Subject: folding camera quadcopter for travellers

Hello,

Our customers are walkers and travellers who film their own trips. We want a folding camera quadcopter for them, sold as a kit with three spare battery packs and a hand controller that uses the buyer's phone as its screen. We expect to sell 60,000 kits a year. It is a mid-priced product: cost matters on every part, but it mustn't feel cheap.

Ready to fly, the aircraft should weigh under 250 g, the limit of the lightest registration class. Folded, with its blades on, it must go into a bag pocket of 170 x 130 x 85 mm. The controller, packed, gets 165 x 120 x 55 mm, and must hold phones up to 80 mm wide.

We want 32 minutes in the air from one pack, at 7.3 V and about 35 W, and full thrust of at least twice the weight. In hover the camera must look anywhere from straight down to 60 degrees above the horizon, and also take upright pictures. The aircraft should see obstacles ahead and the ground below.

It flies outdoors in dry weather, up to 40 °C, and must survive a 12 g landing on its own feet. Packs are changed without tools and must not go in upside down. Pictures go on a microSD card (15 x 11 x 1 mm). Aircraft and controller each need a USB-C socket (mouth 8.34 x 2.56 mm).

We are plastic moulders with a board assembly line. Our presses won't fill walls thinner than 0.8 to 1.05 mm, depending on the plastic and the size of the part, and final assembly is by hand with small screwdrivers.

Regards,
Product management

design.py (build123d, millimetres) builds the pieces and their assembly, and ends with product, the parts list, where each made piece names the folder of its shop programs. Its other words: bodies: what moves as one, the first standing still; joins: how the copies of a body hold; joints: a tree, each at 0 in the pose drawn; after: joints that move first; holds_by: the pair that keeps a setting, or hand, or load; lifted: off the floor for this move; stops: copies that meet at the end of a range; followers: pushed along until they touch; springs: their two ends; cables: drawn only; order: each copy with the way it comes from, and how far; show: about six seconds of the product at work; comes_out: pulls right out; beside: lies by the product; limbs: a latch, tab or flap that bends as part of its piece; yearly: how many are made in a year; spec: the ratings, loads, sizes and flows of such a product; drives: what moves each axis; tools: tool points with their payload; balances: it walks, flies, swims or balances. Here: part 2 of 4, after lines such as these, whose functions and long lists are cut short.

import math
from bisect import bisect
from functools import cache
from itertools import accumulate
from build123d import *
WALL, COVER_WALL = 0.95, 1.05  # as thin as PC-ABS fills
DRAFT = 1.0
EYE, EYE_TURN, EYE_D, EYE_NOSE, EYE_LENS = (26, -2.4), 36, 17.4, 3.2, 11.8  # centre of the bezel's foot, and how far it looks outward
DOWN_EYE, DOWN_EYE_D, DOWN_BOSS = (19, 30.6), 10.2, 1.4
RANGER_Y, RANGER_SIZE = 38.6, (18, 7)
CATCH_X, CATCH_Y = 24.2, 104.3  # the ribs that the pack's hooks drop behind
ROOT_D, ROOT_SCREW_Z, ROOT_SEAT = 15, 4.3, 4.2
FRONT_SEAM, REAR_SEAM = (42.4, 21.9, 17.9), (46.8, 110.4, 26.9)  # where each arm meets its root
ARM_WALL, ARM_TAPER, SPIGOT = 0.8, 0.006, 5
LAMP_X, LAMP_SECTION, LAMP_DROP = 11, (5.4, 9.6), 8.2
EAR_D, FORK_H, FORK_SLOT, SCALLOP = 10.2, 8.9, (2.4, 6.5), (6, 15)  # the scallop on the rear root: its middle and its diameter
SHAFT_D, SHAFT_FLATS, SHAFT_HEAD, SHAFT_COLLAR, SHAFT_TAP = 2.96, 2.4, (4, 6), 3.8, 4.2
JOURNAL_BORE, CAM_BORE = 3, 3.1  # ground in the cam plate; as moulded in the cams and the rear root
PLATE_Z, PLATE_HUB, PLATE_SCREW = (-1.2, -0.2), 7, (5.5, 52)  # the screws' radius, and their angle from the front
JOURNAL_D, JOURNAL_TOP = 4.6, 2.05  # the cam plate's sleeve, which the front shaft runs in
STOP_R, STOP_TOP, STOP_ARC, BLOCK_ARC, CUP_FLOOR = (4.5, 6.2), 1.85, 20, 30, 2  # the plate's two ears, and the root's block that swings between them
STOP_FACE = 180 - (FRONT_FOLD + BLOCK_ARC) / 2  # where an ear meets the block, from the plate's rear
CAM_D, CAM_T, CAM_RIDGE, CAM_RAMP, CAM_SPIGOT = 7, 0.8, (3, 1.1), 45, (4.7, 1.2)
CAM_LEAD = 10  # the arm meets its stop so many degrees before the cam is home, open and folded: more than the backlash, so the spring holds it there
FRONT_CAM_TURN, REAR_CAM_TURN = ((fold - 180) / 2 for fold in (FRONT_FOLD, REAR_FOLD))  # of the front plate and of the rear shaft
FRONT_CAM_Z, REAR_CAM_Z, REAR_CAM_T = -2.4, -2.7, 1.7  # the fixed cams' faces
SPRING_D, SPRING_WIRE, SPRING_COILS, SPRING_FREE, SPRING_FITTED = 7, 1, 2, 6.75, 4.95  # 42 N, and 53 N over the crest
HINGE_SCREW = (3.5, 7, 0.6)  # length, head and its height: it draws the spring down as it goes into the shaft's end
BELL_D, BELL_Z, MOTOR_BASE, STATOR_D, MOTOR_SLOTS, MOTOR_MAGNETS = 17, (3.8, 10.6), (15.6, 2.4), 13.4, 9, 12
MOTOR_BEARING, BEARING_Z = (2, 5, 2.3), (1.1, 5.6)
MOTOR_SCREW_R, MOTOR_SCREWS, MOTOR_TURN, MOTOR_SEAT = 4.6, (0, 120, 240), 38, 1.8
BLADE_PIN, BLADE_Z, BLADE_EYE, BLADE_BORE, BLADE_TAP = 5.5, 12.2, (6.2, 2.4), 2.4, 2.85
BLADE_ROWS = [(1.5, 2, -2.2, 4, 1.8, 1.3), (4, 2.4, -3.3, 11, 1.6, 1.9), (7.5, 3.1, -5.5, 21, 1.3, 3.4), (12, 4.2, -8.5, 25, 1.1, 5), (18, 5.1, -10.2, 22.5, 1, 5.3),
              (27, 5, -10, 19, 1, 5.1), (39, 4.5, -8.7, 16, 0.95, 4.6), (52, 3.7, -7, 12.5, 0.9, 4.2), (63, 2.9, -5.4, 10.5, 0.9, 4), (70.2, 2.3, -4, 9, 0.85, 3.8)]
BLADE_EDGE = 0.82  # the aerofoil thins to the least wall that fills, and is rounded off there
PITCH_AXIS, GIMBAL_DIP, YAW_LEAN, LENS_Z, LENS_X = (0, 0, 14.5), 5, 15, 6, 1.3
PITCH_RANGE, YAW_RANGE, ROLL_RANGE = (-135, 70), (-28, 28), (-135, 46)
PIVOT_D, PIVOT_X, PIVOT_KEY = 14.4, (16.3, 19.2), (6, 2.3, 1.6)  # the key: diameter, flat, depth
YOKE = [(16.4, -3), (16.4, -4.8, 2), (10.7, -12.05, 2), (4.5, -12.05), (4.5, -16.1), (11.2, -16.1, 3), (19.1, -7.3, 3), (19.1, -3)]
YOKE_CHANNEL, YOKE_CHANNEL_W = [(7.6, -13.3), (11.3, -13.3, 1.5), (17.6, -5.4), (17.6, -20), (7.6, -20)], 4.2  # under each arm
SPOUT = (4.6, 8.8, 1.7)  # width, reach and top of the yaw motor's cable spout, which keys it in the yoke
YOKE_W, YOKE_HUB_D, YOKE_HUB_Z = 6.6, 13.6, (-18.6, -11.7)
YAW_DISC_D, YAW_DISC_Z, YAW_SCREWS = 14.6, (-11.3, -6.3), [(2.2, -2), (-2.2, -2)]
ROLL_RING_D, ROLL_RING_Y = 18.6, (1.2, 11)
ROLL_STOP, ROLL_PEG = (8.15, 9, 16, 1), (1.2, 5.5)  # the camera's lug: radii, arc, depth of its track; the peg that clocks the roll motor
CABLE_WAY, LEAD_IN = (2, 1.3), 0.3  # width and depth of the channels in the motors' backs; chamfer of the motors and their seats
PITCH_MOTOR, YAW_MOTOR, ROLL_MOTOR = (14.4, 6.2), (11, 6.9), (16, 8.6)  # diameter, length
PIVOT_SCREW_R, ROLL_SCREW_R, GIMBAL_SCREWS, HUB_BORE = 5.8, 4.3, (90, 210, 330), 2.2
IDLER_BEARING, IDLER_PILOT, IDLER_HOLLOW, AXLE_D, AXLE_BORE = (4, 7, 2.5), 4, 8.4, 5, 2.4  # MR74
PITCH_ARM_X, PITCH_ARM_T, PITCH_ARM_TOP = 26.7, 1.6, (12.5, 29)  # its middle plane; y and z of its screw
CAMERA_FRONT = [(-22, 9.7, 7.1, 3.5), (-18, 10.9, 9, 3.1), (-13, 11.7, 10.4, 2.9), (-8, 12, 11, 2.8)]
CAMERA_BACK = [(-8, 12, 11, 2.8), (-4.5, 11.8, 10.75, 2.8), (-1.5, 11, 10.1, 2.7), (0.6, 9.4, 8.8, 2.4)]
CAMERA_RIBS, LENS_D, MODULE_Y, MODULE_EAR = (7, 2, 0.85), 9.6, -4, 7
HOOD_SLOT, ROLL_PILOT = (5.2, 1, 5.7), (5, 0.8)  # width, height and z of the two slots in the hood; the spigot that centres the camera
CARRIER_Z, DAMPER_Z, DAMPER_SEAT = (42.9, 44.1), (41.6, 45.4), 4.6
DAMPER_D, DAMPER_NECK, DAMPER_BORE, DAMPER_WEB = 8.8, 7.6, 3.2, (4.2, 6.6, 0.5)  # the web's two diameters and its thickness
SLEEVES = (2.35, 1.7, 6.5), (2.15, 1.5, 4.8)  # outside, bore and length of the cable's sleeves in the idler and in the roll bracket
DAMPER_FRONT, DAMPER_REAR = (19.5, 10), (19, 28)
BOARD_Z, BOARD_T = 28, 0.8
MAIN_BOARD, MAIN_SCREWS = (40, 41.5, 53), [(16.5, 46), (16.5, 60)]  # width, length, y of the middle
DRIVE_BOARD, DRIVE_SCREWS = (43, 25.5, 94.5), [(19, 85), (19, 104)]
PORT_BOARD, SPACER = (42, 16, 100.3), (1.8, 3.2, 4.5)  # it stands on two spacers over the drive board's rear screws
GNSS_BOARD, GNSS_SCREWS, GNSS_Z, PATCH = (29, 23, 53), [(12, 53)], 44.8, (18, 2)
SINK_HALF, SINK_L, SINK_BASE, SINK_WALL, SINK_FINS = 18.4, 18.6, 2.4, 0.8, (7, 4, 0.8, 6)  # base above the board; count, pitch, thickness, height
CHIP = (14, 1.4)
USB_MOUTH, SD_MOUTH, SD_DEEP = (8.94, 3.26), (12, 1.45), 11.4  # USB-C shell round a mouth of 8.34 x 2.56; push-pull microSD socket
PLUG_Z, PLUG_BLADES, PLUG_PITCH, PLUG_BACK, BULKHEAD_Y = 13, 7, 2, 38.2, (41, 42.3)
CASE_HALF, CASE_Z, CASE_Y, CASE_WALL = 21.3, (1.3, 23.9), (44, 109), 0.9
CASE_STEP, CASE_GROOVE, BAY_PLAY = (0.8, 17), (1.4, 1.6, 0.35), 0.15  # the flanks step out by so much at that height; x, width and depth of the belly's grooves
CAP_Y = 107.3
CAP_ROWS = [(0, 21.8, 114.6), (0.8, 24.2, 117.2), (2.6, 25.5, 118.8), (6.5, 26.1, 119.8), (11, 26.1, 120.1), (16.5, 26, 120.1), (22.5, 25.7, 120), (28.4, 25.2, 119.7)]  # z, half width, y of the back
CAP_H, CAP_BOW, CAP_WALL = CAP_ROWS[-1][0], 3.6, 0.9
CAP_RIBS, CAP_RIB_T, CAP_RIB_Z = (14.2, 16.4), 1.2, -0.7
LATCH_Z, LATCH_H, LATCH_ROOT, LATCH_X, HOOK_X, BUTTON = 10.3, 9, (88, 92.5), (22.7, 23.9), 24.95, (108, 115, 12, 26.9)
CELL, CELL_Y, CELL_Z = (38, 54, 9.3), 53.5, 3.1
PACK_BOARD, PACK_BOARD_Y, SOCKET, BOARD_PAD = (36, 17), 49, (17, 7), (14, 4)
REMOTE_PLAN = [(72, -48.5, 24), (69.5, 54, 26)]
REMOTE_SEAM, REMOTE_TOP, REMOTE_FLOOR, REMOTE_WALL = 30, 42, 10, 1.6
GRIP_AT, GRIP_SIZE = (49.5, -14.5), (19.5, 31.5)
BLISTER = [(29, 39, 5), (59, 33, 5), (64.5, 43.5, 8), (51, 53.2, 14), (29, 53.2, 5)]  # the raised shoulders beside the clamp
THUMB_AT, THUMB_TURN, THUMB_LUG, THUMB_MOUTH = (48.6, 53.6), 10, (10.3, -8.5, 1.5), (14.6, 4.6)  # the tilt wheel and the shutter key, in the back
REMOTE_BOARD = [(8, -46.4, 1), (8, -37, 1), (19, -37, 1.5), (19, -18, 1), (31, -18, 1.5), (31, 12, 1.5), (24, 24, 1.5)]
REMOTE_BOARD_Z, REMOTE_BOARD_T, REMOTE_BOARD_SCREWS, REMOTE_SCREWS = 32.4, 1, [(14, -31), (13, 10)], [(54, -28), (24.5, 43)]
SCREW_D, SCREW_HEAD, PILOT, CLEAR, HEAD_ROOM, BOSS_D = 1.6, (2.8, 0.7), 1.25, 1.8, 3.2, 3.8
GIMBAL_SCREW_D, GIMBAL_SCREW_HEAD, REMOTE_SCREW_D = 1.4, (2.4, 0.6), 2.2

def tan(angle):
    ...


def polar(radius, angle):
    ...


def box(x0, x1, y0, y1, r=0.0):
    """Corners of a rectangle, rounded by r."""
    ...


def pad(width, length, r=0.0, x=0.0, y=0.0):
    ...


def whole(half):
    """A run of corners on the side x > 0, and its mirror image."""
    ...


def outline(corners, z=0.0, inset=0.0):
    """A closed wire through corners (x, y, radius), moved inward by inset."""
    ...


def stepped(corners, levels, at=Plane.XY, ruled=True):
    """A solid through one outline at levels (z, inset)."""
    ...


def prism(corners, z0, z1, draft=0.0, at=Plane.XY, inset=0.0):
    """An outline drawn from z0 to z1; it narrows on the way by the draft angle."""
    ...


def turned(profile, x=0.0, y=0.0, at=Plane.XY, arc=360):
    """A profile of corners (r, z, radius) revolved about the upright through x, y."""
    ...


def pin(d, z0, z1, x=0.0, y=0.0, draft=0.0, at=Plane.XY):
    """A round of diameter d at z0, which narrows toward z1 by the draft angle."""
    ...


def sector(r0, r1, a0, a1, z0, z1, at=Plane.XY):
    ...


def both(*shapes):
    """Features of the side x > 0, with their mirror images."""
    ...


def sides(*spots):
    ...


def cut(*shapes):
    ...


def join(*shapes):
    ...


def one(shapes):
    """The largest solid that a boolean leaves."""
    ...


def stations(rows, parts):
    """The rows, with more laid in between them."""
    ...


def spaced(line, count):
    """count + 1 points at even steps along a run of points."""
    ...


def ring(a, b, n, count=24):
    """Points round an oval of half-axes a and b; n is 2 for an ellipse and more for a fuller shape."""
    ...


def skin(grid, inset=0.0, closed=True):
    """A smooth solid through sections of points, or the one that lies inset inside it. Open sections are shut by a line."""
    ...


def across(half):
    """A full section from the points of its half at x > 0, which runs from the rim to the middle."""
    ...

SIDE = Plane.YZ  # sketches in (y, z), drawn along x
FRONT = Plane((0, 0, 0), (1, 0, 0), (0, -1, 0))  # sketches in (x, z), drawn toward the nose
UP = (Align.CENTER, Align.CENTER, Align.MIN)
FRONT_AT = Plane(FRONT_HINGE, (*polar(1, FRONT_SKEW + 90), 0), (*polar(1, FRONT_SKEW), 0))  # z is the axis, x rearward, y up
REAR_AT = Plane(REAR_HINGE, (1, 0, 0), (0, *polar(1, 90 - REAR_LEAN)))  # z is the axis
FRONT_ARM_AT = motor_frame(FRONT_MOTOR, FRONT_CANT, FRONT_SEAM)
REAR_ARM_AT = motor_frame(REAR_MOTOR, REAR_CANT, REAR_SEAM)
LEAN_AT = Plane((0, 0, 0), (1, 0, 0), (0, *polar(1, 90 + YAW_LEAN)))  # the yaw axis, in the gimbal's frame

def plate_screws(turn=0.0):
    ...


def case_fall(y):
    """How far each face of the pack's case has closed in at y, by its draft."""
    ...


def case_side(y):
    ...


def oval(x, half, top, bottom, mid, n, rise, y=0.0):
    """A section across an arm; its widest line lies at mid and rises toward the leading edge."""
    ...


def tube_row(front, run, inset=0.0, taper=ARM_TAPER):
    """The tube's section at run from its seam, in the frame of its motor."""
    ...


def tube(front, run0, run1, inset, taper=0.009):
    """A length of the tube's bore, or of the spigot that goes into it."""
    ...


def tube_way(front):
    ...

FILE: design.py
def make_lamp_lens():
    top = pad(*LAMP_SECTION, 2)
    with BuildPart() as lens:
        join(stepped(top, [(0, 0.5), (-0.6, 0.6), (-1.2, 1.3)]), prism(top, 0, 1.5, 1, inset=1.07))
    return lens.part


def front_root_grid():
    """Sections that turn from the round face on the hinge to the arm's wing."""
    disc = [FRONT_AT.from_local_coords(p) for p in ring(ROOT_D / 2, ROOT_D / 2, 2)]
    seam = [FRONT_ARM_AT.from_local_coords(p) for p in oval(*tube_row(True, 0))]
    out = FRONT_ARM_AT.from_local_coords(tube_way(True)) - FRONT_ARM_AT.origin
    return [[a * (1 + 2 * t) * (1 - t) ** 2 + b * t * t * (3 - 2 * t) + (FRONT_AT.z_dir * 1.15 * t * (1 - t) ** 2 + out * t * t * (t - 1)) * (b - a).length
             for a, b in zip(disc, seam)] for t in (k / 8 for k in range(9))]


def front_root_sockets():
    """What opens toward the hull: the socket for the shaft's head, the leads' way, and a cup for the plate's ears and the leads, which leaves the stop block standing."""
    block = STOP_FACE + FRONT_CAM_TURN
    return [prism(pad(SHAFT_HEAD[0] + 0.06, SHAFT_HEAD[1] + 0.06, 0.2), -1, 6.55, at=FRONT_AT), prism(box(2.9, 5.7, -2.1, 1.5, 0.6), -1, 6.3, 0.5, at=FRONT_AT),
            pin(JOURNAL_D + 0.2, -1, JOURNAL_TOP + 0.1, at=FRONT_AT), sector(1, STOP_R[1] + 0.15, block + BLOCK_ARC, block + 360, -1, CUP_FLOOR, FRONT_AT),
            prism(box(-5.8, -3.1, -2.2, 2.2, 0.8), -1, 4.4, DRAFT, FRONT_AT)]


def front_root_tunnel():
    """The leads' way over the shaft's head and out through the spigot."""
    return Solid.make_loft([outline(box(y0, y1, z0, z1, 0.5)).moved(FRONT_AT.location * Pos(x, 0, 0) * SIDE.location)
                            for x, y0, y1, z0, z1 in ((4.2, -1.3, 1.5, 5.6, 7.3), (-1.5, -2.4, 1.55, 5.5, 11.4), (-30, -3.4, 1.85, 5.2, 14))], True)


def root_seats():
    return [Pos(0, way * ROOT_SEAT, ROOT_SCREW_Z) * Rot(-90 * way, 0, 0) for way in (1, -1)]


@cache
def make_left_front_root():
    with BuildPart() as root:
        join(skin(front_root_grid()), FRONT_ARM_AT.location * tube(True, -0.5, SPIGOT, ARM_WALL + 0.04))
        cut(*front_root_sockets(), front_root_tunnel())
        cut(*(FRONT_AT.location * at * hole for at in root_seats() for hole in (pin(CLEAR, -2, 1), pin(HEAD_ROOM, 0, 5, draft=-1))))
    return root.part


def make_right_front_root():
    return mirror(make_left_front_root(), Plane.YZ)


def fork_frame():
    """z is the rear hinge's axis and x runs toward the arm."""
    seam = REAR_AT.to_local_coords(Vector(REAR_SEAM))
    return Plane(REAR_AT.origin, REAR_AT.x_dir * seam.X + REAR_AT.y_dir * seam.Y, REAR_AT.z_dir)


def rear_root_grid():
    """Sections that rise from between the shoulders to the arm's tube."""
    at, seam = fork_frame(), [REAR_ARM_AT.from_local_coords(p) for p in oval(*tube_row(False, 0))]
    rows = stations([(0, 4.7, 8.7, 0.3, 4.5, 5, 0), (5, 4.9, 8.7, 0.4, 4.5, 4.5, 0), (10.5, 5.2, 8.8, 1.1, 5, 3.8, 0), (15, 5.4, 10.5, 2.2, 6.4, 3.2, 0), (19.5, 5.4, 11.9, 3.1, 7.5, 3, 0)], 2)
    grid = [[at.from_local_coords(p) for p in oval(*row)] for row in rows]
    return [[p + (b - a) * max(k / (len(grid) - 1) * 2 - 1, 0) ** 2 for p, a, b in zip(row, grid[-1], seam)] for k, row in enumerate(grid)]


def fork_slot():
    """Open all round the shaft, and further out only toward the front, where the leads lie."""
    low, high = FORK_SLOT
    at = Plane(fork_frame().location * FRONT.location)
    return [prism([(-10, low), (7, low), (15.5, 4.6, 0.8), (15.5, 8.2, 0.8), (10, high), (-10, high)], 25, -3.6, 0.5, at, -0.2), prism(box(-10, 5, low, high), 25, -9, 0.5, at, -0.2)]


def rear_root_bore():
    return prism(box(-2.6, 2.6, 5.7, 9, 1), 14.6, 40, -0.5, Plane(fork_frame().location * SIDE.location))


@cache
def make_left_rear_root():
    with BuildPart() as root:
        join(skin(rear_root_grid()), REAR_ARM_AT.location * tube(False, -0.5, SPIGOT, ARM_WALL + 0.04))
        join(turned([(0, 0.05), (EAR_D / 2, 0.05, 0.4), (EAR_D / 2, FORK_H, 0.4), (0, FORK_H)], at=REAR_AT))
        join(prism([(-5.7, 4.4, 0.3), (-5.7, 6.2, 0.3), (-0.5, 4.5), (-3.5, 0.5)], 0.4, FORK_SLOT[0] + 0.3, at=REAR_AT))  # the heel that stops on the hull
        cut(*fork_slot(), rear_root_bore(), pin(CAM_BORE, -1, 10, at=REAR_AT), pin(SCALLOP[1], FORK_H + 0.1, 14, SCALLOP[0], draft=-35, at=fork_frame()))
        cut(pin(SHAFT_COLLAR + 0.12, FORK_SLOT[0] + 1, 10, at=REAR_AT), REAR_AT.location * Rot(0, 0, REAR_CAM_TURN) * prism(pad(SHAFT_HEAD[0] + 0.1, SHAFT_HEAD[1] + 0.1, 0.2), FORK_H - 1.4, 10))
    return root.part


def make_right_rear_root():
    return mirror(make_left_rear_root(), Plane.YZ)


# ---------------------------------------------------------------- hinge sets
CAM_RISE = polar(CAM_D / 2 - 0.2, CAM_LEAD)[1] * tan(CAM_RAMP)  # how far up the ramp the sliding cam rests


def stack(face):
    """Down from a fixed cam's face: the sliding cam's face, and the foot of the spring, where the shaft ends."""
    return face - CAM_RISE, face - CAM_RISE - CAM_T - SPRING_FITTED


def stem(face, top, stock):
    """The part of a hinge shaft that carries the cams: two flats, a lead-in, and in its end the thread for the screw that holds the spring."""
    r, end = SHAFT_D / 2 + stock, stack(face)[1]
    hole = [(0, end)] if stock else [(SCREW_D / 2, end), (SCREW_D / 2, end + SHAFT_TAP), (PILOT / 2, end + SHAFT_TAP), (PILOT / 2, end + SHAFT_TAP + 0.6), (0, end + SHAFT_TAP + 1)]
    shaft = turned([(0, top), (r, top), (r, end + 0.3), (r - 0.3, end), *hole])
    return one(shaft.cut(*both(prism(box(SHAFT_FLATS / 2, 3, -3, 3), end - 1, face + 0.3))))


def make_front_shaft(stock=0.0):
    """With stock, it is the blank: not yet tapped or ground."""
    with BuildPart() as shaft:
        join(stem(FRONT_CAM_Z, JOURNAL_TOP + 0.2, stock), stepped(pad(*SHAFT_HEAD, 0.6), [(JOURNAL_TOP - stock, 0), (6.2, 0), (6.5, 0.3)]))
        if not stock:
            with Locations(Pos(0, 0, ROOT_SCREW_Z) * Rot(90, 0, 0)):
                Cylinder(SCREW_D / 2, SHAFT_HEAD[1] + 1, mode=Mode.SUBTRACT)
    return shaft.part


def make_rear_shaft(stock=0.0):
    """Its collar bears on the root's lower ear, so that the spring doesn't close the fork."""
    with BuildPart() as shaft:
        join(stem(REAR_CAM_Z, FORK_SLOT[0] + 1, stock), pin(SHAFT_COLLAR, FORK_SLOT[0] + 0.03 - stock, FORK_H - 0.5), pin(SHAFT_D, FORK_H - 0.5, FORK_H + 2.7))
        join(prism(pad(*SHAFT_HEAD, 0.4), FORK_H - 1.2, FORK_H))
        chamfer(shaft.edges().group_by(Axis.Z)[-1], 0.3)
    return shaft.part


def ramps(corners, z, high):
    return stepped(corners, [(z - 0.3, -0.3 / tan(CAM_RAMP)), (z + high, high / tan(CAM_RAMP))])


def groove(z, turn):
    """The room that the ridge sweeps: it rests on one flank with the arm open, and on the other with the arm folded."""
    span = -turn - CAM_LEAD
    waist = CAM_RIDGE[0] / 2 / math.cos(math.radians(span))
    return ramps(whole([(waist + 6 * tan(span), -6), (waist, 0), (waist + 6 * tan(span), 6)]), z, CAM_RIDGE[1] + 0.05)

def make_cam_plate(stock=0.0):
    """The front hinge's fixed cam, with the sleeve that the shaft runs in and two ears that stop the root's block. With stock, it is the blank."""
    with BuildPart() as plate:
        join(sector(1, ROOT_D / 2, STOP_FACE - STOP_ARC - 3, 363 - STOP_FACE + STOP_ARC, *PLATE_Z), one(pin(PLATE_HUB, FRONT_CAM_Z, PLATE_Z[1]) - groove(FRONT_CAM_Z, FRONT_CAM_TURN)))
        join(pin(JOURNAL_D, PLATE_Z[1] - 0.5, JOURNAL_TOP), *(sector(*STOP_R, start, start + STOP_ARC, PLATE_Z[1] - 0.5, STOP_TOP) for start in (STOP_FACE - STOP_ARC, -STOP_FACE)))
        cut(pin(JOURNAL_BORE - 2 * stock, FRONT_CAM_Z - 1, JOURNAL_TOP + 1))
        with Locations((0, 0, PLATE_Z[1])), Locations(*plate_screws()):
            CounterSinkHole(CLEAR / 2, SCREW_HEAD[0] / 2 + 0.05, counter_sink_angle=90)
    return plate.part


def make_fixed_cam():
    """The rear hinge's fixed cam, which lies between two ribs of the shoulder."""
    with BuildPart() as cam:
        with BuildSketch():
            RectangleRounded(CAM_D, CAM_D, 1.5)
            Circle(CAM_BORE / 2, mode=Mode.SUBTRACT)
        extrude(amount=REAR_CAM_T)
        cut(groove(0, REAR_CAM_TURN))
    return cam.part


def make_sliding_cam():
    """It turns with the shaft's flats, and its ridge clicks down the fixed cam's ramps at both ends of the arm's swing."""
    with BuildPart() as cam:
        join(pin(CAM_D - 0.2, -CAM_T, 0), one(ramps(pad(CAM_RIDGE[0], 10), 0, CAM_RIDGE[1]) & pin(CAM_D - 0.4, -1, 1)), pin(CAM_SPIGOT[0], -CAM_T - CAM_SPIGOT[1], 0.2 - CAM_T))
        with BuildSketch():
            Circle(CAM_BORE / 2)
            Rectangle(SHAFT_FLATS + 0.08, SHAFT_D + 1, mode=Mode.INTERSECT)
        extrude(amount=3, both=True, mode=Mode.SUBTRACT)
    return cam.part


def sleeve(bore, outside, length):
    with BuildPart() as part:
        with BuildSketch():
            Circle(outside / 2)
            Circle(bore / 2, mode=Mode.SUBTRACT)
        extrude(amount=length)
    return part.part


def make_hinge_spring():
    return sleeve(SPRING_D - 2 * SPRING_WIRE, SPRING_D, SPRING_FITTED)


# ---------------------------------------------------------------- rotors
def make_motor_base():
    with BuildPart() as base:
        Cylinder(MOTOR_BASE[0] / 2, MOTOR_BASE[1], align=UP)
        Cylinder(3.1, BEARING_Z[1] + MOTOR_BEARING[2], align=UP)
        with PolarLocations(MOTOR_SCREW_R, len(MOTOR_SCREWS)):
            Cylinder(SCREW_D / 2, 6, mode=Mode.SUBTRACT)
        with PolarLocations(6, len(MOTOR_SCREWS), 60):
            Box(5, 3.6, 6, mode=Mode.SUBTRACT)
        cut(pin(4, -1, 9), pin(MOTOR_BEARING[1], -1, BEARING_Z[0] + MOTOR_BEARING[2]), pin(MOTOR_BEARING[1], BEARING_Z[1], 9))
    return base.part


def windings(bore, outside, z0, z1, slots):
    """A stator's teeth, each in its coil."""
    reach = (outside - bore) / 2
    with BuildPart() as stator:
        join(pin(bore + 1, z0 + 0.5, z1 - 0.5))
        with PolarLocations((bore + outside) / 4, slots):
            with Locations(Pos(0, 0, (z0 + z1) / 2) * Rot(0, 90, 0)):
                add(prism(pad(z1 - z0, bore * 2.8 / slots, bore / slots), 0.3 - reach / 2, reach / 2 - 0.6))
        join(*(sector(outside / 2 - 0.75, outside / 2, (k - 0.4) * 360 / slots, (k + 0.4) * 360 / slots, z0 + 0.6, z1 - 0.6) for k in range(slots)))
        cut(pin(bore, z0 - 1, z1 + 1))
    return stator.part


def make_motor_windings():
    return windings(6.2, STATOR_D, 3.3, 8.5, MOTOR_SLOTS)


def make_motor_bell():
    """Magnet ring, open spider with the two blade posts, and the shaft with its collar."""
    low, top = BELL_Z
    with BuildPart() as bell:
        join(turned([(BELL_D / 2 - 0.6, low), (BELL_D / 2, low), (BELL_D / 2, top - 0.5), (BELL_D / 2 - 0.5, top), (BELL_D / 2 - 1.1, top), (BELL_D / 2 - 1.1, top - 1.6), (BELL_D / 2 - 0.6, top - 1.6)]))
        join(*(sector(STATOR_D / 2 + 0.2, BELL_D / 2 - 0.5, (k - 0.42) * 360 / MOTOR_MAGNETS, (k + 0.42) * 360 / MOTOR_MAGNETS, low + 0.2, top - 2.2) for k in range(MOTOR_MAGNETS)))
        with BuildSketch(Plane.XY.offset(top - 1.5)):
            SlotCenterToCenter(2 * BLADE_PIN, 4.6)
            Rectangle(1.2, BELL_D - 1.6)
            Circle(2.8)
        extrude(amount=1.4)
        join(*both(pin(4.4, top - 0.5, BLADE_Z, BLADE_PIN)))
        cut(*both(pin(SCREW_D, BLADE_Z - BLADE_TAP, BLADE_Z + 1, BLADE_PIN)))
        join(pin(MOTOR_BEARING[0] - 0.02, 0.3, top), pin(3, BEARING_Z[1] + MOTOR_BEARING[2] + 0.05, top - 1), pin(3, BEARING_Z[0] - 0.5, BEARING_Z[0] - 0.05))
    return bell.part


def make_motor_bearing():
    return sleeve(*MOTOR_BEARING)


def blade_grid():
    grid = []
    for x, lead, trail, angle, thick, high in stations(BLADE_ROWS, 2):
        half = (lead - trail) / 2
        row = []
        for k in range(16):
            u, v = polar(1, k * 22.5)
            run = (1 - u) / 2  # along the chord: the section is thickest at a third of it
            depth = (thick - BLADE_EDGE) * 2.6 * math.sqrt(run) * (1 - run) + BLADE_EDGE
            lift = math.copysign(depth * bool(k % 8), v) / 2 / math.cos(math.radians(angle)) + 0.07 * half * (1 - u * u) * min(x / 12, 1)
            row.append(Vector(x, trail + half * (1 + u), high - half * (1 - u) * tan(angle) + lift))
        grid.append(row)
    return grid


@cache
def make_anticlockwise_blade():
    with BuildPart() as blade:
        join(skin(blade_grid()), turned([(0, 0), (BLADE_EYE[0] / 2 - 0.7, 0), (BLADE_EYE[0] / 2, 1.2), (BLADE_EYE[0] / 2 - 0.1, BLADE_EYE[1], 0.4), (0, BLADE_EYE[1])]))
        cut(pin(BLADE_BORE + 0.1, -1, 4), pin(4.2, BLADE_EYE[1] - 0.75, 4))
    return blade.part


def make_clockwise_blade():
    return mirror(make_anticlockwise_blade(), Plane.XZ)


# ---------------------------------------------------------------- screws
def screw(d, length, head, high, sunk=False, shoulder=None):
    """The head bears on z = 0; a countersunk one ends there."""
    tip = [(0, -length), (d / 2 - 0.2, -length), (d / 2, 0.2 - length)]
    neck = [(d / 2, -shoulder[1]), (shoulder[0] / 2, -shoulder[1]), (shoulder[0] / 2, 0)] if shoulder else [(d / 2, 0)]
    top = [(d / 2, (d - head) / 2), (head / 2, 0), (0, 0)] if sunk else neck + [(head / 2, 0), (head / 2, high - 0.2), (head / 2 - 0.3, high), (0, high)]
    with BuildPart() as part:
        with BuildSketch(Plane.XZ):
            Polygon(*tip, *top, align=None)
        revolve()
        with BuildSketch(Plane.XY.offset(0 if sunk else high)):
            Rectangle(d * 0.95, d * 0.25)
            Rectangle(d * 0.25, d * 0.95)
        extrude(amount=-0.5, mode=Mode.SUBTRACT)
    return part.part


def make_shell_screw():
    return screw(SCREW_D, 4.5, *SCREW_HEAD)


def make_sink_screw():
    return screw(SCREW_D, 5, *SCREW_HEAD)


def make_port_screw():
    return screw(SCREW_D, 9.5, *SCREW_HEAD)


def make_hinge_screw():
    return screw(SCREW_D, *HINGE_SCREW)


def make_root_screw():
    return screw(SCREW_D, 3, *SCREW_HEAD)


def make_damper_screw():
    return screw(SCREW_D, 4, 5.6, SCREW_HEAD[1])


def make_plate_screw():
    return screw(SCREW_D, 4.5, *SCREW_HEAD, sunk=True)


def make_motor_screw():
    return screw(SCREW_D, 4, *SCREW_HEAD)


def make_blade_screw():
    return screw(SCREW_D, 4, 4, SCREW_HEAD[1], shoulder=(BLADE_BORE, BLADE_EYE[1] - 0.65))


def make_gimbal_screw():
    return screw(GIMBAL_SCREW_D, 3, *GIMBAL_SCREW_HEAD)


def make_long_gimbal_screw():
    return screw(GIMBAL_SCREW_D, 4, *GIMBAL_SCREW_HEAD)


def make_idler_screw():
    return screw(GIMBAL_SCREW_D, 5, *GIMBAL_SCREW_HEAD)


def make_controller_screw():
    return screw(REMOTE_SCREW_D, 6, 4, 1.4)


# ---------------------------------------------------------------- gimbal
def yoke_channels(grow=0.0):
    low = YOKE_CHANNEL[-1][1]
    return both(one(prism(YOKE_CHANNEL, -3, 3, at=FRONT, inset=-grow) & prism(box(YOKE_CHANNEL[0][0] - grow, YOKE_CHANNEL[2][0] + 0.3 + grow, -YOKE_CHANNEL_W / 2 - grow, YOKE_CHANNEL_W / 2 + grow, 0.8), low, -4, 2)))


def pivot_pockets():
    """They core the yoke's discs from the outside, round the key."""
    x1 = PIVOT_X[1]
    return both(Plane(SIDE.location * Rot(0, 0, -50)).location * turned([(4, x1 + 0.1), (4.15, x1 - 1.8, 0.5), (6, x1 - 1.8, 0.5), (6.15, x1 + 0.1)], arc=280))


def make_yoke(machined=True):
    """The pitch link, in the frame of the yaw axis: two pivot discs, two arms and the hub of the yaw motor."""
    (x0, x1), (z0, z1), r, hub = PIVOT_X, YOKE_HUB_Z, PIVOT_D / 2, YOKE_HUB_D / 2
    with BuildPart() as yoke:
        join(*both(stepped(YOKE, [(-YOKE_W / 2, 0.5), (0.5 - YOKE_W / 2, 0.12), (0, 0), (YOKE_W / 2 - 0.5, 0.12), (YOKE_W / 2, 0.5)], FRONT)))
        join(*both(turned([(0, x0 - 0.6), (3, x0 - 0.5), (r, x0, 0.5), (r, x1, 0.3), (0, x1)], at=SIDE)))
        join(turned([(0, z0), (hub, z0), (hub, z1 - 0.2), (0, z1 + 0.2)]))
        key = pin(PIVOT_KEY[0] + 0.05, x1 - PIVOT_KEY[2], x1 + 1, at=SIDE) & prism(box(-5, 5, -5, PIVOT_KEY[1] + 0.03), 10, 25, at=SIDE)
        cut(one(key), pin(AXLE_D + 0.05, PIVOT_KEY[2] - x1, -x1 - 1, at=SIDE), pin(YAW_MOTOR[0] if machined else YAW_MOTOR[0] - 0.2, z0 - 1, z1 + 1, draft=0 if machined else 1))
        # the cable's way through the idler's disc
        if machined:
            cut(pin(AXLE_BORE, -x1 - 1, -12, at=SIDE))
        cut(prism(box(-SPOUT[0] / 2 - 0.05, SPOUT[0] / 2 + 0.05, z0 - 1, z0 + SPOUT[2] + 0.1), -3, -hub - 1, -1, FRONT), *yoke_channels(), *pivot_pockets())
    return yoke.part


def roll_frame(y):
    """z looks forward along the lens axis."""
    return Plane((0, y, LENS_Z), (1, 0, 0), (0, -1, 0))


ROLL_LUG = -90 - sum(ROLL_RANGE) / 2  # where the camera's lug stands, so that its track lies under the lens


def bracket_grooves(grow=0.0):
    """The cable's groove along the foot of the roll motor's bore, and the track whose ends stop the camera's lug."""
    at, (r0, r1, arc, deep) = roll_frame(ROLL_RING_Y[0]), ROLL_STOP
    ends = [ROLL_LUG + limit + way * (arc / 2 + 0.2 + grow) for limit, way in zip(ROLL_RANGE, (-1, 1))]
    return [prism(box(-CABLE_WAY[0] / 2 - 0.3, CABLE_WAY[0] / 2 + 0.3, -ROLL_MOTOR[0] / 2 - 1, -6, 0.5), 1, -ROLL_MOTOR[1], 1.5, at, -grow), sector(r0 - 1, r1 + 0.45 + grow, *ends, -deep - grow, 1, at)]


def make_roll_bracket(machined=True):
    """The yaw link: a disc on the yaw rotor, and the ring that holds the roll motor."""
    (y0, y1), (z0, z1), r = ROLL_RING_Y, YAW_DISC_Z, ROLL_RING_D / 2
    with BuildPart() as bracket:
        join(turned([(0, 0), (r, 0), (r - 0.3, y0 - y1, 1.2), (0, y0 - y1)], at=roll_frame(y0)))
        join(turned([(0, z0), (YAW_DISC_D / 2, z0, 0.3), (YAW_DISC_D / 2, z1, 0.4), (0, z1)], at=LEAN_AT))
        join(one(pin(YAW_DISC_D - 0.4, z1 - 0.5, 2, at=LEAN_AT) & prism(box(-9, 9, y0, y1 - 0.8), -12, 5)))
        join(prism(box(-2.6, 2.6, -r - 1, -6, 1), -2, y0 - y1 + 0.3, 1, roll_frame(y0)))
        cut(pin(ROLL_MOTOR[0] - (0 if machined else 0.4), 1, -ROLL_MOTOR[1], at=roll_frame(y0), draft=0 if machined else 1), *bracket_grooves())
        if machined:
            cut(pin(ROLL_PEG[0] + 0.1, -ROLL_MOTOR[1] + 1, y0 - y1 - 1, 0, ROLL_PEG[1], at=roll_frame(y0)))
            cut(pin(YAW_MOTOR[0] - 2, z0 - 1, z0 + 2.9, at=LEAN_AT))
            cut(*(pin(1.5, z0, z1 + 1, x, y, at=LEAN_AT) for x, y in YAW_SCREWS), pin(HUB_BORE, z0, -2, 0, 2.2, at=LEAN_AT))
    return bracket.part


def gimbal_case(d, length, cap=0.0):
    """A gimbal motor's cup with its bearing tube and a lead-in at each end; its back lies on z = 0."""
    r = d / 2 - 0.02
    back = [(HUB_BORE / 2, -1), (cap / 2 - 0.7, -1), (cap / 2, -0.3), (cap / 2, 0), (r, 0)] if cap else [(HUB_BORE / 2, 0), (r - LEAD_IN, 0), (r, LEAD_IN)]
    return turned([*back, (r, length - LEAD_IN), (r - LEAD_IN, length), (r - 0.45, length), (r - 0.45, 1.5), (2.2, 1.5), (2.2, length - 2), (1.6, length - 2), (1.6, 1), (HUB_BORE / 2, 1)])


def gimbal_rotor(d, length, face, proud):
    """A gimbal motor's magnet cup and hollow shaft, with a face that stands proud of the case."""
    r = d / 2 - 0.65
    return turned([(HUB_BORE / 2, 1.1), (1.58, 1.1), (1.58, length - 1.5), (r - 0.8, length - 1.5), (r - 0.8, 1.8), (r, 1.8), (r, length - 0.2),
                   (face / 2, length - 0.2), (face / 2, length + proud), (HUB_BORE / 2, length + proud)])


def gimbal_windings(d, length):
    return windings(4.4, d - 3.2, 1.7, length - 1.8, 6)


def pivot_key(z):
    return one(pin(PIVOT_KEY[0], z - 0.1, z + PIVOT_KEY[2] - 0.1) & prism(box(-5, 5, -5, PIVOT_KEY[1]), -20, 20))


PIVOT_GAP = PITCH_ARM_X - PITCH_ARM_T / 2 - PITCH_MOTOR[1] - PIVOT_X[1]
YAW_PROUD = YAW_DISC_Z[0] + 2.9 - YOKE_HUB_Z[0] - YAW_MOTOR[1]
ROLL_PROUD = ROLL_RING_Y[0] - CAMERA_BACK[-1][0]


def make_pitch_motor_case():
    with BuildPart() as case:
        join(gimbal_case(*PITCH_MOTOR))
        cut(*(pin(GIMBAL_SCREW_D, -1, 2, *polar(PIVOT_SCREW_R, a)) for a in GIMBAL_SCREWS))
    return case.part


def make_pitch_motor_windings():
    return gimbal_windings(*PITCH_MOTOR)


def make_pitch_motor_rotor():
    with BuildPart() as rotor:
        join(gimbal_rotor(*PITCH_MOTOR, 9, PIVOT_GAP), pivot_key(PITCH_MOTOR[1] + PIVOT_GAP))
    return rotor.part


def make_yaw_motor_case():
    """The cable comes in by the spout and runs under the windings to the hollow shaft."""
    (wide, reach, top), (way, deep) = SPOUT, CABLE_WAY
    with BuildPart() as case:
        join(gimbal_case(*YAW_MOTOR, YOKE_HUB_D), pin(HUB_BORE + 1, -1, -0.4), prism(box(-wide / 2, wide / 2, YAW_MOTOR[0] / 2 - 0.45, reach, 0.4), -0.9, top))
        cut(prism(box(-way / 2, way / 2, 0, reach - 0.2), -0.3, deep - 0.3), prism(box(-way / 2, way / 2, reach - 2, reach - 0.2), 0, top + 1))
    return case.part


def make_yaw_motor_windings():
    return gimbal_windings(*YAW_MOTOR)


def make_yaw_motor_rotor():
    top = YAW_MOTOR[1] + YAW_PROUD
    with BuildPart() as rotor:
        join(gimbal_rotor(*YAW_MOTOR, YAW_MOTOR[0] - 2.04, YAW_PROUD))
        cut(*(pin(GIMBAL_SCREW_D, top - 3, top + 1, x, y) for x, y in YAW_SCREWS), prism(box(-1.1, 1.1, 0, 5), top - 2, top + 1))
    return rotor.part


def make_roll_motor_case():
    """The cable runs back along the slot in its wall, and up the channel in its back to the hollow shaft."""
    way, deep = CABLE_WAY
    with BuildPart() as case:
        join(gimbal_case(*ROLL_MOTOR), pin(ROLL_PEG[0], 0.5, -1, 0, ROLL_PEG[1], draft=3))
        cut(prism(box(-1.5, 1.5, -9, -7), -1, 9), prism(box(-way / 2, way / 2, -9, 0), -1, deep))
    return case.part


def make_roll_motor_windings():
    return gimbal_windings(*ROLL_MOTOR)


def make_roll_motor_rotor():
    top = ROLL_MOTOR[1] + ROLL_PROUD
    with BuildPart() as rotor:
        join(gimbal_rotor(*ROLL_MOTOR, 12, ROLL_PROUD))
        join(turned([(HUB_BORE / 2, top), (ROLL_PILOT[0] / 2, top), (ROLL_PILOT[0] / 2, top + ROLL_PILOT[1] - LEAD_IN), (ROLL_PILOT[0] / 2 - LEAD_IN, top + ROLL_PILOT[1]), (HUB_BORE / 2, top + ROLL_PILOT[1])]))
        cut(*(pin(GIMBAL_SCREW_D, top - 2.5, top + 1, *polar(ROLL_SCREW_R, a - 90)) for a in GIMBAL_SCREWS))
    return rotor.part


def make_idler_hub():
    """The undriven side pivot; it has the pitch motor's outside."""
    with BuildPart() as hub:
        join(turned([(0, 0), (PIVOT_D / 2, 0), (PIVOT_D / 2 - 0.1, PITCH_MOTOR[1], 0.3), (0, PITCH_MOTOR[1])]))
        seat, floor = IDLER_BEARING[1] + 0.04, PITCH_MOTOR[1] - IDLER_BEARING[2]
        cut(pin(seat, floor, 9), pin(IDLER_BEARING[0] + 2, -1, 9), pin(IDLER_HOLLOW, -1, floor - 1, draft=DRAFT), pin(seat, PITCH_MOTOR[1] - LEAD_IN, 9, draft=-45))
        cut(*(pin(1.1, -1, IDLER_PILOT, *polar(PIVOT_SCREW_R, a)) for a in GIMBAL_SCREWS))
    return hub.part


def make_idler_axle():
    """A hollow axle that the gimbal's cable runs through, in the hub's frame."""
    top, d = PITCH_MOTOR[1], IDLER_BEARING[0]
    low, end = top - IDLER_BEARING[2], top + PIVOT_GAP + PIVOT_KEY[2]
    with BuildPart() as axle:
        with BuildSketch(Plane.XZ):
            Polygon((AXLE_BORE / 2, low), (d / 2 - 0.2, low), (d / 2 - 0.005, low + 0.2), (d / 2 - 0.005, top), (AXLE_D / 2, top), (AXLE_D / 2, end - 0.2), (AXLE_D / 2 - 0.2, end), (AXLE_BORE / 2, end), align=None)
        revolve()
    return axle.part


def make_idler_inner_ring():
    return sleeve(IDLER_BEARING[0], 5.2, IDLER_BEARING[2])


def make_idler_outer_ring():
    return sleeve(5.5, *IDLER_BEARING[1:])


def make_pitch_arm():
    """It hangs a side pivot from the carrier; drawn in (y, z) about the pitch axis."""
    y, z = PITCH_ARM_TOP[0], PITCH_ARM_TOP[1] - PITCH_AXIS[2]
    with BuildPart() as arm:
        with BuildSketch(Plane.XY.offset(-PITCH_ARM_T / 2)):
            Circle(PIVOT_D / 2 + 0.3)
            Polygon((0, 0), (6, -3.5), (y + 1.5, z - 6), (y + 1.5, z - 1), (y - 2, z - 1), (0, 7), align=None)
            Circle(2, mode=Mode.SUBTRACT)
            with Locations(*(polar(PIVOT_SCREW_R, a) for a in GIMBAL_SCREWS)):
                Circle(0.75, mode=Mode.SUBTRACT)
        extrude(amount=PITCH_ARM_T)
        join(prism(box(y - 2.2, y + 2.2, z - 5.5, z), -1.5, 1.5))
        with Locations(Pos(y, z) * Rot(-90, 0, 0)):
            Hole(PILOT / 2, 4)
    return arm.part


def carrier_wells(grow=0.0):
    """The channels in the legs, which are open toward the hull."""
    half, (y, top) = HEAD_ROOM / 2 + 0.15, PITCH_ARM_TOP
    return both(prism(box(PITCH_ARM_X - half, PITCH_ARM_X + 5, y - half, y + half, half - 0.1), CARRIER_Z[1] + 3, top + WALL - grow, 0.55, inset=-grow / 2))


def make_carrier():
    """The ribbed bridge that carries the gimbal on four dampers."""
    (z0, z1), (y, top) = CARRIER_Z, PITCH_ARM_TOP
    edge = PITCH_ARM_X + 1.8
    corners = whole([(9, 8.5, 2), (15.5, 4.7, 2), (23.5, 5, 3), (edge, 9.4, 1), (edge, 15.7, 1.5), (24.3, 21, 2), (24.3, 33.3, 5), (14, 33.3, 4), (11, 28, 2)])
    with BuildPart() as carrier:
        with BuildSketch(Plane.XY.offset(z0)):
            add(Face(outline(corners)))
            with Locations(*sides(DAMPER_FRONT, DAMPER_REAR)):
                Circle(DAMPER_NECK / 2, mode=Mode.SUBTRACT)
            with Locations((0, 13.7), (0, 23.2)):
                RectangleRounded(19, 5, 1.5, mode=Mode.SUBTRACT)
        extrude(amount=z1 - z0)
        join(prism(box(-24, 24, 18, 18.9), z1 - 0.3, z1 + 2.2), *both(prism(box(12, 12.9, 8.2, 28.5), z1 - 0.3, z1 + 2)))
        join(*both(prism(box(PITCH_ARM_X - 2.8, edge - 0.1, y - 2.75, y + 2.75, 0.5), z0 + 0.3, top - 1.5, 0.55)))
        cut(*carrier_wells(), *both(pin(CLEAR, top - 1, top + 2, PITCH_ARM_X, y), prism(box(PITCH_ARM_X - 1.55, edge + 1, y - 4, y + 4), top - 2, top)))
    return carrier.part


def make_damper():
    """A sleeve on the post and a grooved ring in the carrier, with a thin web between them; z = 0 is its middle."""
    end, plate = (DAMPER_Z[1] - DAMPER_Z[0]) / 2, (CARRIER_Z[1] - CARRIER_Z[0]) / 2
    hub, inside, web = (size / 2 for size in DAMPER_WEB)
    half = [(DAMPER_BORE / 2, end, 0), (hub, end, 0), (hub, web, 0.2), (inside, web, 0.2), (inside, plate + 0.8, 0), (DAMPER_D / 2, plate + 0.8, 0.4), (DAMPER_D / 2, plate, 0), (DAMPER_NECK / 2, plate, 0)]
    with BuildPart() as damper:
        join(turned(half + [(r, -z, edge) for r, z, edge in reversed(half)]))
    return damper.part


def make_axle_sleeve():
    outside, bore, length = SLEEVES[0]
    return sleeve(bore, outside, length)


def make_bracket_sleeve():
    outside, bore, length = SLEEVES[1]
    return sleeve(bore, outside, length)


def head(rows, inset=0.0):
    """A part of the camera's head, about the roll axis."""
    return skin([[Vector(p.X, y, p.Y) for p in ring(a - inset, b - inset, n)] for y, a, b, n in stations(rows, 2)])


def head_ring(y, a, b, n, x=0.0):
    return Wire([Edge.make_spline([Vector(x + p.X, y, p.Y) for p in ring(a, b, n)], periodic=True, parameters=list(range(25)))])


def hood():
    """The hollow in front of the lens."""
    y, a, b, n = CAMERA_FRONT[0]
    return Solid.make_loft([head_ring(y - 0.5, a - 0.8, b - 0.8, n), head_ring(y + 1.2, a - 1.1, b - 1.1, n), head_ring(y + 2.8, LENS_D / 2 + 0.3, LENS_D / 2 + 0.3, 2, LENS_X)], True)


def camera_room(front, inset=0.0):
    rows = [(-18.2, 9.6, 7.6, 3.1), (-13, 10.7, 9.4, 2.9), (-7, 11.05, 10.05, 2.8)] if front else [(-9.6, 9.8, 8.75, 2.8), (-4, 9.6, 8.6, 2.8), (-0.6, 8.5, 7.4, 2.6)]
    return head(rows, inset)


def make_camera_front():
    with BuildPart() as shell:
        join(head(CAMERA_FRONT))
        join(*both(stepped(pad(1, 6, 0.45, x=11.7), [(8.02, 0), (12.5, 0.1), (14, 0.4)], FRONT)))
        cut(camera_room(True), hood(), pin(LENS_D, 17, 21, LENS_X, at=FRONT))
        cut(*(prism(pad(*HOOD_SLOT[:2], 0.3, y=way * HOOD_SLOT[2]), 22.5, 19.2, 0.5, FRONT) for way in (1, -1)))
    return shell.part


def make_camera_back():
    count, pitch, width = CAMERA_RIBS
    y, a, b, n = CAMERA_BACK[0]
    with BuildPart() as shell:
        join(head(CAMERA_BACK), Solid.make_loft([head_ring(y + 0.3, a - 1.06, b - 1.07, n), head_ring(y - 1.2, a - 1.2, b - 1.24, n)], True))
        cut(camera_room(False))
        for k in range(count):
            x = (k - (count - 1) / 2) * pitch
            high = b * (1 - (abs(x) / a) ** n) ** (1 / n)
            rows = [(-7.2, width, high - 0.5), (-2, width + 0.1, high - 1.3), (1, width + 0.16, high - 2.6)]
            cut(*(FRONT.location * Solid.make_loft([outline(box(x - w / 2, x + w / 2, way * z, way * 13), -along) for along, w, z in rows], True) for way in (1, -1)))
        join(*(pin(3.4, -MODULE_Y, 0.3, LENS_X, way * MODULE_EAR, draft=-DRAFT, at=FRONT) for way in (1, -1)))
        cut(*(pin(1.1, 0.3, 5, LENS_X, way * MODULE_EAR, at=FRONT) for way in (1, -1)), pin(ROLL_PILOT[0] + 0.1, -2, 2, at=FRONT))
        join(sector(*ROLL_STOP[:2], ROLL_LUG - ROLL_STOP[2] / 2, ROLL_LUG + ROLL_STOP[2] / 2, 0.2 - ROLL_RING_Y[0] - ROLL_STOP[3], 0.2, FRONT))  # the roll axis's hard stop
        cut(*(pin(1.5, -2, 2, *polar(ROLL_SCREW_R, a - 90), at=FRONT) for a in GIMBAL_SCREWS))
    return shell.part


def make_camera_module():
    """Sensor board, lens holder and barrel; z looks forward from the board's back."""
    with BuildPart() as module:
        with BuildSketch():
            RectangleRounded(14, 13, 2.5)
            SlotCenterToCenter(2 * MODULE_EAR, 3, rotation=90)
            with Locations((0, MODULE_EAR), (0, -MODULE_EAR)):
                Circle(0.75, mode=Mode.SUBTRACT)
        extrude(amount=0.8)
        join(prism(pad(13, 11.4, 2), 0.8, 5.4), turned([(0, 5), (5.6, 5), (5.6, 13.4), (LENS_D / 2 - 0.1, 14), (LENS_D / 2 - 0.1, 15.3), (3.9, 15.3), (3.6, 14.4), (0, 14.4)]))
    return module.part


def glass(d, edge, crown):
    with BuildPart() as lens:
        with BuildSketch(Plane.XZ):
            with BuildLine():
                Polyline((0, crown), (0, 0), (d / 2, 0), (d / 2, edge))
                RadiusArc((d / 2, edge), (0, crown), -((d / 2) ** 2 + (crown - edge) ** 2) / (2 * (crown - edge)))
            make_face()
        revolve()
    return lens.part


def make_camera_lens():
    return glass(7.1, 0.3, 1)


def make_fisheye_body():
    with BuildPart() as eye:
        join(turned([(0, -4), (4.5, -4), (4.5, 1.4), (EYE_LENS / 2, 1.4), (EYE_LENS / 2, EYE_NOSE + 0.3, 0.3), (3.8, EYE_NOSE + 0.9), (3.8, EYE_NOSE), (0, EYE_NOSE)]))
        join(prism(pad(6.2, 6.2, 0.5), -5, -4))
    return eye.part


def make_fisheye_lens():
    return glass(7.6, 0.9, 2)


def make_belly_camera():
    with BuildPart() as camera:
        join(pin(DOWN_EYE_D, 0, 0.8), pin(DOWN_EYE_D - 2.5, 0.8, 6.5), prism(pad(5.2, 5.2, 0.5), 6.5, 7.5))
    return camera.part


def make_rangefinder():
    """Two infrared windows with a bar between them."""
    w, l = RANGER_SIZE
    with BuildPart() as ranger:
        join(prism(pad(w, l, l / 2 - 0.05), -0.5, 0.1), prism(pad(w - 2, l - 2, 2.45), 0.1, 4.5))
        cut(*both(prism([(0.35, -2.9), (w / 2 - 0.6, -2.9, 2.85), (w / 2 - 0.6, 2.9, 2.85), (0.35, 2.9)], -1, -0.25)))
    return ranger.part


def make_antenna():
    with BuildPart() as strip:
        Box(0.6, 5, 30, align=UP)
    return strip.part


def make_status_light():
    with BuildPart() as light:
        Box(2.6, 5, 0.8, align=UP)
        with Locations((0, 0, -0.7)):
            Box(1.6, 2, 0.7, align=UP)
    return light.part


# ---------------------------------------------------------------- boards
def board(width, length, holes, hole=CLEAR, thick=BOARD_T):
    with BuildPart() as part:
        with BuildSketch():
            RectangleRounded(width, length, 1.5)
            if holes:
                with Locations(*holes):
                    Circle(hole / 2, mode=Mode.SUBTRACT)
        extrude(amount=thick)
    return part.part


def board_holes(size, screws):
    return sides(*((x, y - size[2]) for x, y in screws))


def make_main_board():
    return board(*MAIN_BOARD[:2], board_holes(MAIN_BOARD, MAIN_SCREWS))


def make_drive_board():
    return board(*DRIVE_BOARD[:2], board_holes(DRIVE_BOARD, DRIVE_SCREWS))


def make_port_board():
    return board(*PORT_BOARD[:2], board_holes(PORT_BOARD, DRIVE_SCREWS[1:]))


def make_spacer():
    return sleeve(*SPACER)


def make_satellite_board():
    return board(*GNSS_BOARD[:2], board_holes(GNSS_BOARD, GNSS_SCREWS))


def make_pack_board():
    return board(*PACK_BOARD, [])


def make_controller_board():
    with BuildPart() as part:
        with BuildSketch():
            add(Face(outline(whole(REMOTE_BOARD))))
            with Locations(*sides(*REMOTE_BOARD_SCREWS)):
                Circle(1.2, mode=Mode.SUBTRACT)
        extrude(amount=REMOTE_BOARD_T)
    return part.part


def block(width, length, high, r=0.3):
    with BuildPart() as part:
        with BuildSketch():
            RectangleRounded(width, length, r)
        extrude(amount=high)
    return part.part

def make_processor():
    return block(CHIP[0], CHIP[0], CHIP[1])


def make_thermal_pad():
    return block(CHIP[0] - 1, CHIP[0] - 1, SINK_BASE - CHIP[1])


def make_patch_antenna():
    return block(PATCH[0], PATCH[0], PATCH[1], 2)


def sink_profile():
    count, pitch, thick, high = SINK_FINS
    top, foot = SINK_BASE + SINK_WALL, MAIN_SCREWS[0][0] - 1.8
    fins = [(x + dx, z) for x in (k * pitch for k in range(1, count // 2 + 1)) for dx, z in ((-thick / 2, top), (-thick / 2, top + high), (thick / 2, top + high), (thick / 2, top))]
    return whole([(thick / 2, top + high), (thick / 2, top), *fins, (foot, top), (foot, SINK_WALL), (SINK_HALF, SINK_WALL), (SINK_HALF, 0), (foot - SINK_WALL, 0), (foot - SINK_WALL, SINK_BASE)])


def make_heat_sink():
    with BuildPart() as sink:
        with BuildSketch(Plane.XZ):
            add(Face(outline(sink_profile())))
        extrude(amount=SINK_L / 2, both=True)
        with Locations(*board_holes(MAIN_BOARD, MAIN_SCREWS)):
            Cylinder(CLEAR / 2, 4, mode=Mode.SUBTRACT)
    return sink.part


def make_usb_socket():
    """USB-C: a mouth of 8.34 x 2.56 with its tongue. It lies on z = 0 and opens toward +y."""
    w, h = USB_MOUTH
    with BuildPart() as socket:
        join(prism(pad(w, h, 1.5, y=h / 2), 0, 7.3, at=FRONT))
        cut(prism(pad(8.34, 2.56, 1.2, y=h / 2), -1, 6.2, at=FRONT))
        join(prism(pad(6.7, 0.7, y=h / 2), 1.4, 6.5, at=FRONT))
    return socket.part


def make_card_socket():
    """For a microSD card, 15 x 11 x 1, which goes 11 deep and ends 2.1 proud of the panel."""
    w, h = SD_MOUTH
    with BuildPart() as socket:
        join(prism(box(-w / 2, w / 2, -SD_DEEP, 0), 0, h))
        cut(prism(box(-5.6, 5.6, 0.4 - SD_DEEP, 1), 0.25, h - 0.15))
    return socket.part


def make_power_key():
    with BuildPart() as key:
        join(prism(box(-2.3, 2.3, -4.4, -1.6), 0, 3), prism(pad(3.6, 2.4, 1, y=1.6), -0.7, 2, at=FRONT))
    return key.part


def blade_places():
    return [(k - (PLUG_BLADES - 1) / 2) * PLUG_PITCH for k in range(PLUG_BLADES)]


def make_pack_plug():
    """Pointed blades, and two flanges that lie on both faces of the deck's bulkhead."""
    (y0, y1), tip = BULKHEAD_Y, CASE_Y[0] + 3.8
    with BuildPart() as plug:
        join(*(prism(pad(18, 7, 0.5, y=PLUG_Z), -a, -b, at=FRONT) for a, b in ((PLUG_BACK, y0 + 0.05), (y1 - 0.05, CASE_Y[0] - 0.2))), prism(pad(15, 5, 0.3, y=PLUG_Z), -y0, -y1, at=FRONT))
        join(*(stepped(pad(0.6, 4, x=x, y=PLUG_Z), [(-y1, 0), (0.7 - tip, 0), (-tip, 0.22)], FRONT) for x in blade_places()))
    return plug.part


# ---------------------------------------------------------------- pack
def case_outline(foot=CASE_Z[0], r=2.2):
    out, z = CASE_STEP
    return whole([(CASE_HALF, foot, r), (CASE_HALF, z), (CASE_HALF + out, z + 1.2), (CASE_HALF + out, CASE_Z[1], 2.2)])


def case_room(inset=CASE_WALL):
    return prism(case_outline(), -CASE_Y[1] - 1, -CASE_Y[0] - inset, 0.5, FRONT, inset - 0.01)


def make_pack_case():
    (y0, y1), (z0, z1) = CASE_Y, CASE_Z
    fall, (x, wide, deep) = case_fall(y0), CASE_GROOVE
    with BuildPart() as case:
        join(stepped(case_outline(), [(-y1, 0), (-y0 - 0.5, fall), (-y0, fall + 0.5)], FRONT))
        cut(case_room())
        join(prism([(y1, z0 + 0.5), (y1, z0 + deep + CASE_WALL), (y0 + 0.5, z0 + deep + CASE_WALL + fall), (y0 + 0.5, z0 + 0.5 + fall)], -3.2, 3.2, at=SIDE))
        cut(*both(prism([(y1 - 2, 0), (y1 - 2, z0 + deep), (y0 - 1, z0 + deep + fall), (y0 - 1, 0)], x - wide / 2, x + wide / 2, at=SIDE)))
        cut(prism(pad(SOCKET[0] + 0.1, SOCKET[1] + 0.1, 0.5, y=PLUG_Z), -y0 - 2, 1 - y0, at=FRONT))
    return case.part


def cap_body(inset=0.0):
    """Level sections, bowed at the back; top, bottom and flanks close in rearward for draft."""
    grid, front = [], CAP_Y - bool(inset)
    for z, half, back in stations(CAP_ROWS, 2):
        half, line = half - inset, []
        for k in range(181):
            c, s = (abs(v) ** 0.2 for v in polar(1, k / 2))
            run = (back - inset - front - CAP_BOW * c * c) * s
            line.append(Vector((half - run * tan(3 * DRAFT)) * c * (k < 180), front + run, z + (inset + run * tan(0.6)) * (1 - 2 * z / CAP_H)))
        grid.append(across(spaced(line, 20)))
    return skin(grid, closed=False)


def blade(profile, x, thick, draft):
    """A rib of the cap, drawn in (y, z), which thins rearward by the draft angle."""
    return one(prism(profile, x - 2, x + 2, at=SIDE) & prism(pad(thick, 80, x=x), 0.1 - CAP_Y, -122, draft, FRONT))


def button_slots(grow=0.0):
    back, half = BUTTON[1] + 0.3, BUTTON[2] / 2 + 0.25
    return both(prism([(CAP_Y - 1, LATCH_Z - half - 0.15), (back, LATCH_Z - half, 3.6), (back, LATCH_Z + half, 3.6), (CAP_Y - 1, LATCH_Z + half + 0.15)], 22.4, 30, at=SIDE, inset=-grow))


def collar_bore(grow=0.0):
    return prism(case_outline(CASE_Z[0] - 0.6, 3), -CASE_Y[1] + 0.5, -122, 0.55, FRONT, CASE_WALL - grow)


def make_pack_cap():
    with BuildPart() as cap:
        join(cap_body())
        rib = [(CAP_Y, CAP_RIB_Z + 0.6), (CAP_Y, CAP_RIB_Z), (117.6, CAP_RIB_Z + 0.1, 1.2), (118.9, 6), (116, 6), (114, 1), (CAP_Y, 0.7)]
        join(*both(*(blade(rib, x, CAP_RIB_T, 0.55) for x in CAP_RIBS)))
        cut(cap_body(CAP_WALL))
        # a collar meets the case's rim all round and shuts the cells in; a cradle and two ribs locate the case
        collar = one(prism(case_outline(-1, 0), -CASE_Y[1], -122, -0.55, FRONT) - collar_bore())
        cradle = one(prism(box(-CASE_HALF - 0.9, CASE_HALF + 0.9, -1, 3.4), -CAP_Y, -122, -0.55, FRONT) - collar_bore())
        rib = blade([(CAP_Y, 30), (CAP_Y, CASE_Z[1] - 0.4), (121, CASE_Z[1] - 0.4), (121, 30)], 12, 0.9, -0.55)
        join(one(one(collar.fuse(cradle, *both(rib))) & cap_body(CAP_WALL / 2)))
        cut(prism(case_outline(), -CASE_Y[1], 1 - CAP_Y, at=FRONT, inset=-0.03))
        cut(*button_slots())
    return cap.part


def make_pack_latch():
    """A spring arm with its hook and its button; z = 0 is its middle."""
    (y0, y1), (x0, x1), (b0, b1, high, out) = LATCH_ROOT, LATCH_X, BUTTON
    corners = [(case_side(y0), y0), (x0 - 0.3, y0, 0.5), (x1, y1), (x1, CATCH_Y - 3.6), (HOOK_X, CATCH_Y - 0.7), (HOOK_X, CATCH_Y - 0.03), (x1, CATCH_Y - 0.03),
               (x1, b0 - 0.6), (x1 + 1.4, b0 + 0.6), (x1 + 1.4, b0 + 3), (x1 + 0.2, b0 + 3), (x0 + 0.3, b0 - 0.8), (x0, y1 + 0.6, 0.5), (case_side(y1), y1)]
    with BuildPart() as latch:
        join(prism(corners, -LATCH_H / 2, LATCH_H / 2))
        join(stepped(box(b0, b1, -high / 2, high / 2, 3.3), [(x1 + 0.5, 0), (out - 0.7, 0.05), (out, 1.2)], SIDE))
    return latch.part


def make_cell():
    with BuildPart() as cell:
        Box(*CELL, align=UP)
        fillet(cell.edges().filter_by(Axis.Y), 2)
    return cell.part


def make_pack_socket():
    """Each slot opens in a funnel."""
    y = CASE_Y[0]
    with BuildPart() as socket:
        join(prism(pad(*SOCKET, 0.5, y=PLUG_Z), -PACK_BOARD_Y, -y, at=FRONT))
        cut(*(stepped(pad(0.62, 4.4, x=x, y=PLUG_Z), [(0.1 - y, -0.6), (-y - 0.9, 0), (-y - 4.2, 0)], FRONT) for x in blade_places()))
    return socket.part


def make_board_pad():
    """It backs the pack's board against the cells, behind the socket's pins."""
    return block(*BOARD_PAD, CELL_Y - PACK_BOARD_Y - BOARD_T)


# ---------------------------------------------------------------- controller
def remote_plan():
    return whole(REMOTE_PLAN)


def remote_top_body(inset=0.0):
    low, top = REMOTE_SEAM - bool(inset), REMOTE_TOP - inset
    return stepped(remote_plan(), [(low, inset), (low + 3, inset + 0.3), (top - 5.5, inset + 1.6), (top - 2.6, inset + 4.6), (top - 0.8, inset + 9.5), (top, 16.5)], ruled=False)


def remote_bottom_body(inset=0.0):
    high, low = REMOTE_SEAM + bool(inset), REMOTE_FLOOR + inset
    tray = stepped(remote_plan(), [(high, inset), (high - 6, inset + 0.5), (low + 7, inset + 2), (low + 3, inset + 4.6), (low + 0.8, inset + 8.5), (low, 14)], ruled=False)
    a, b = GRIP_SIZE
    rows = stations([(inset, 0.5), (inset + 1, 0.68), (inset + 3.5, 0.84), (8, 0.94), (14, 0.98), (REMOTE_SEAM - 6, 1)], 2)
    grip = skin([[Vector(GRIP_AT[0] + p.X, GRIP_AT[1] + p.Y, z) for p in ring(a * f - inset, b * f - inset, 2.6)] for z, f in rows])
    return one(tray.fuse(*both(grip)))


def blisters(inset=0.0):
    return both(stepped(BLISTER, [(REMOTE_SEAM + 0.5 - 2 * bool(inset), inset), (37 - inset / 2, inset + 0.5), (40 - inset * 0.8, inset + 2), (41.3 - inset, 4.6)], ruled=False))


def thumb_frames():
    """For the shutter key on the right and the tilt wheel on the left: y looks out of the back, and z = 0 is the seam."""
    return [Pos(side * THUMB_AT[0], THUMB_AT[1], REMOTE_SEAM) * Rot(0, 0, -side * THUMB_TURN) for side in (1, -1)]


def thumb_screws():
    return [tuple((thumb_frames()[0] * Pos(x, y)).position)[:2] for x, y in sides(THUMB_LUG[:2])]
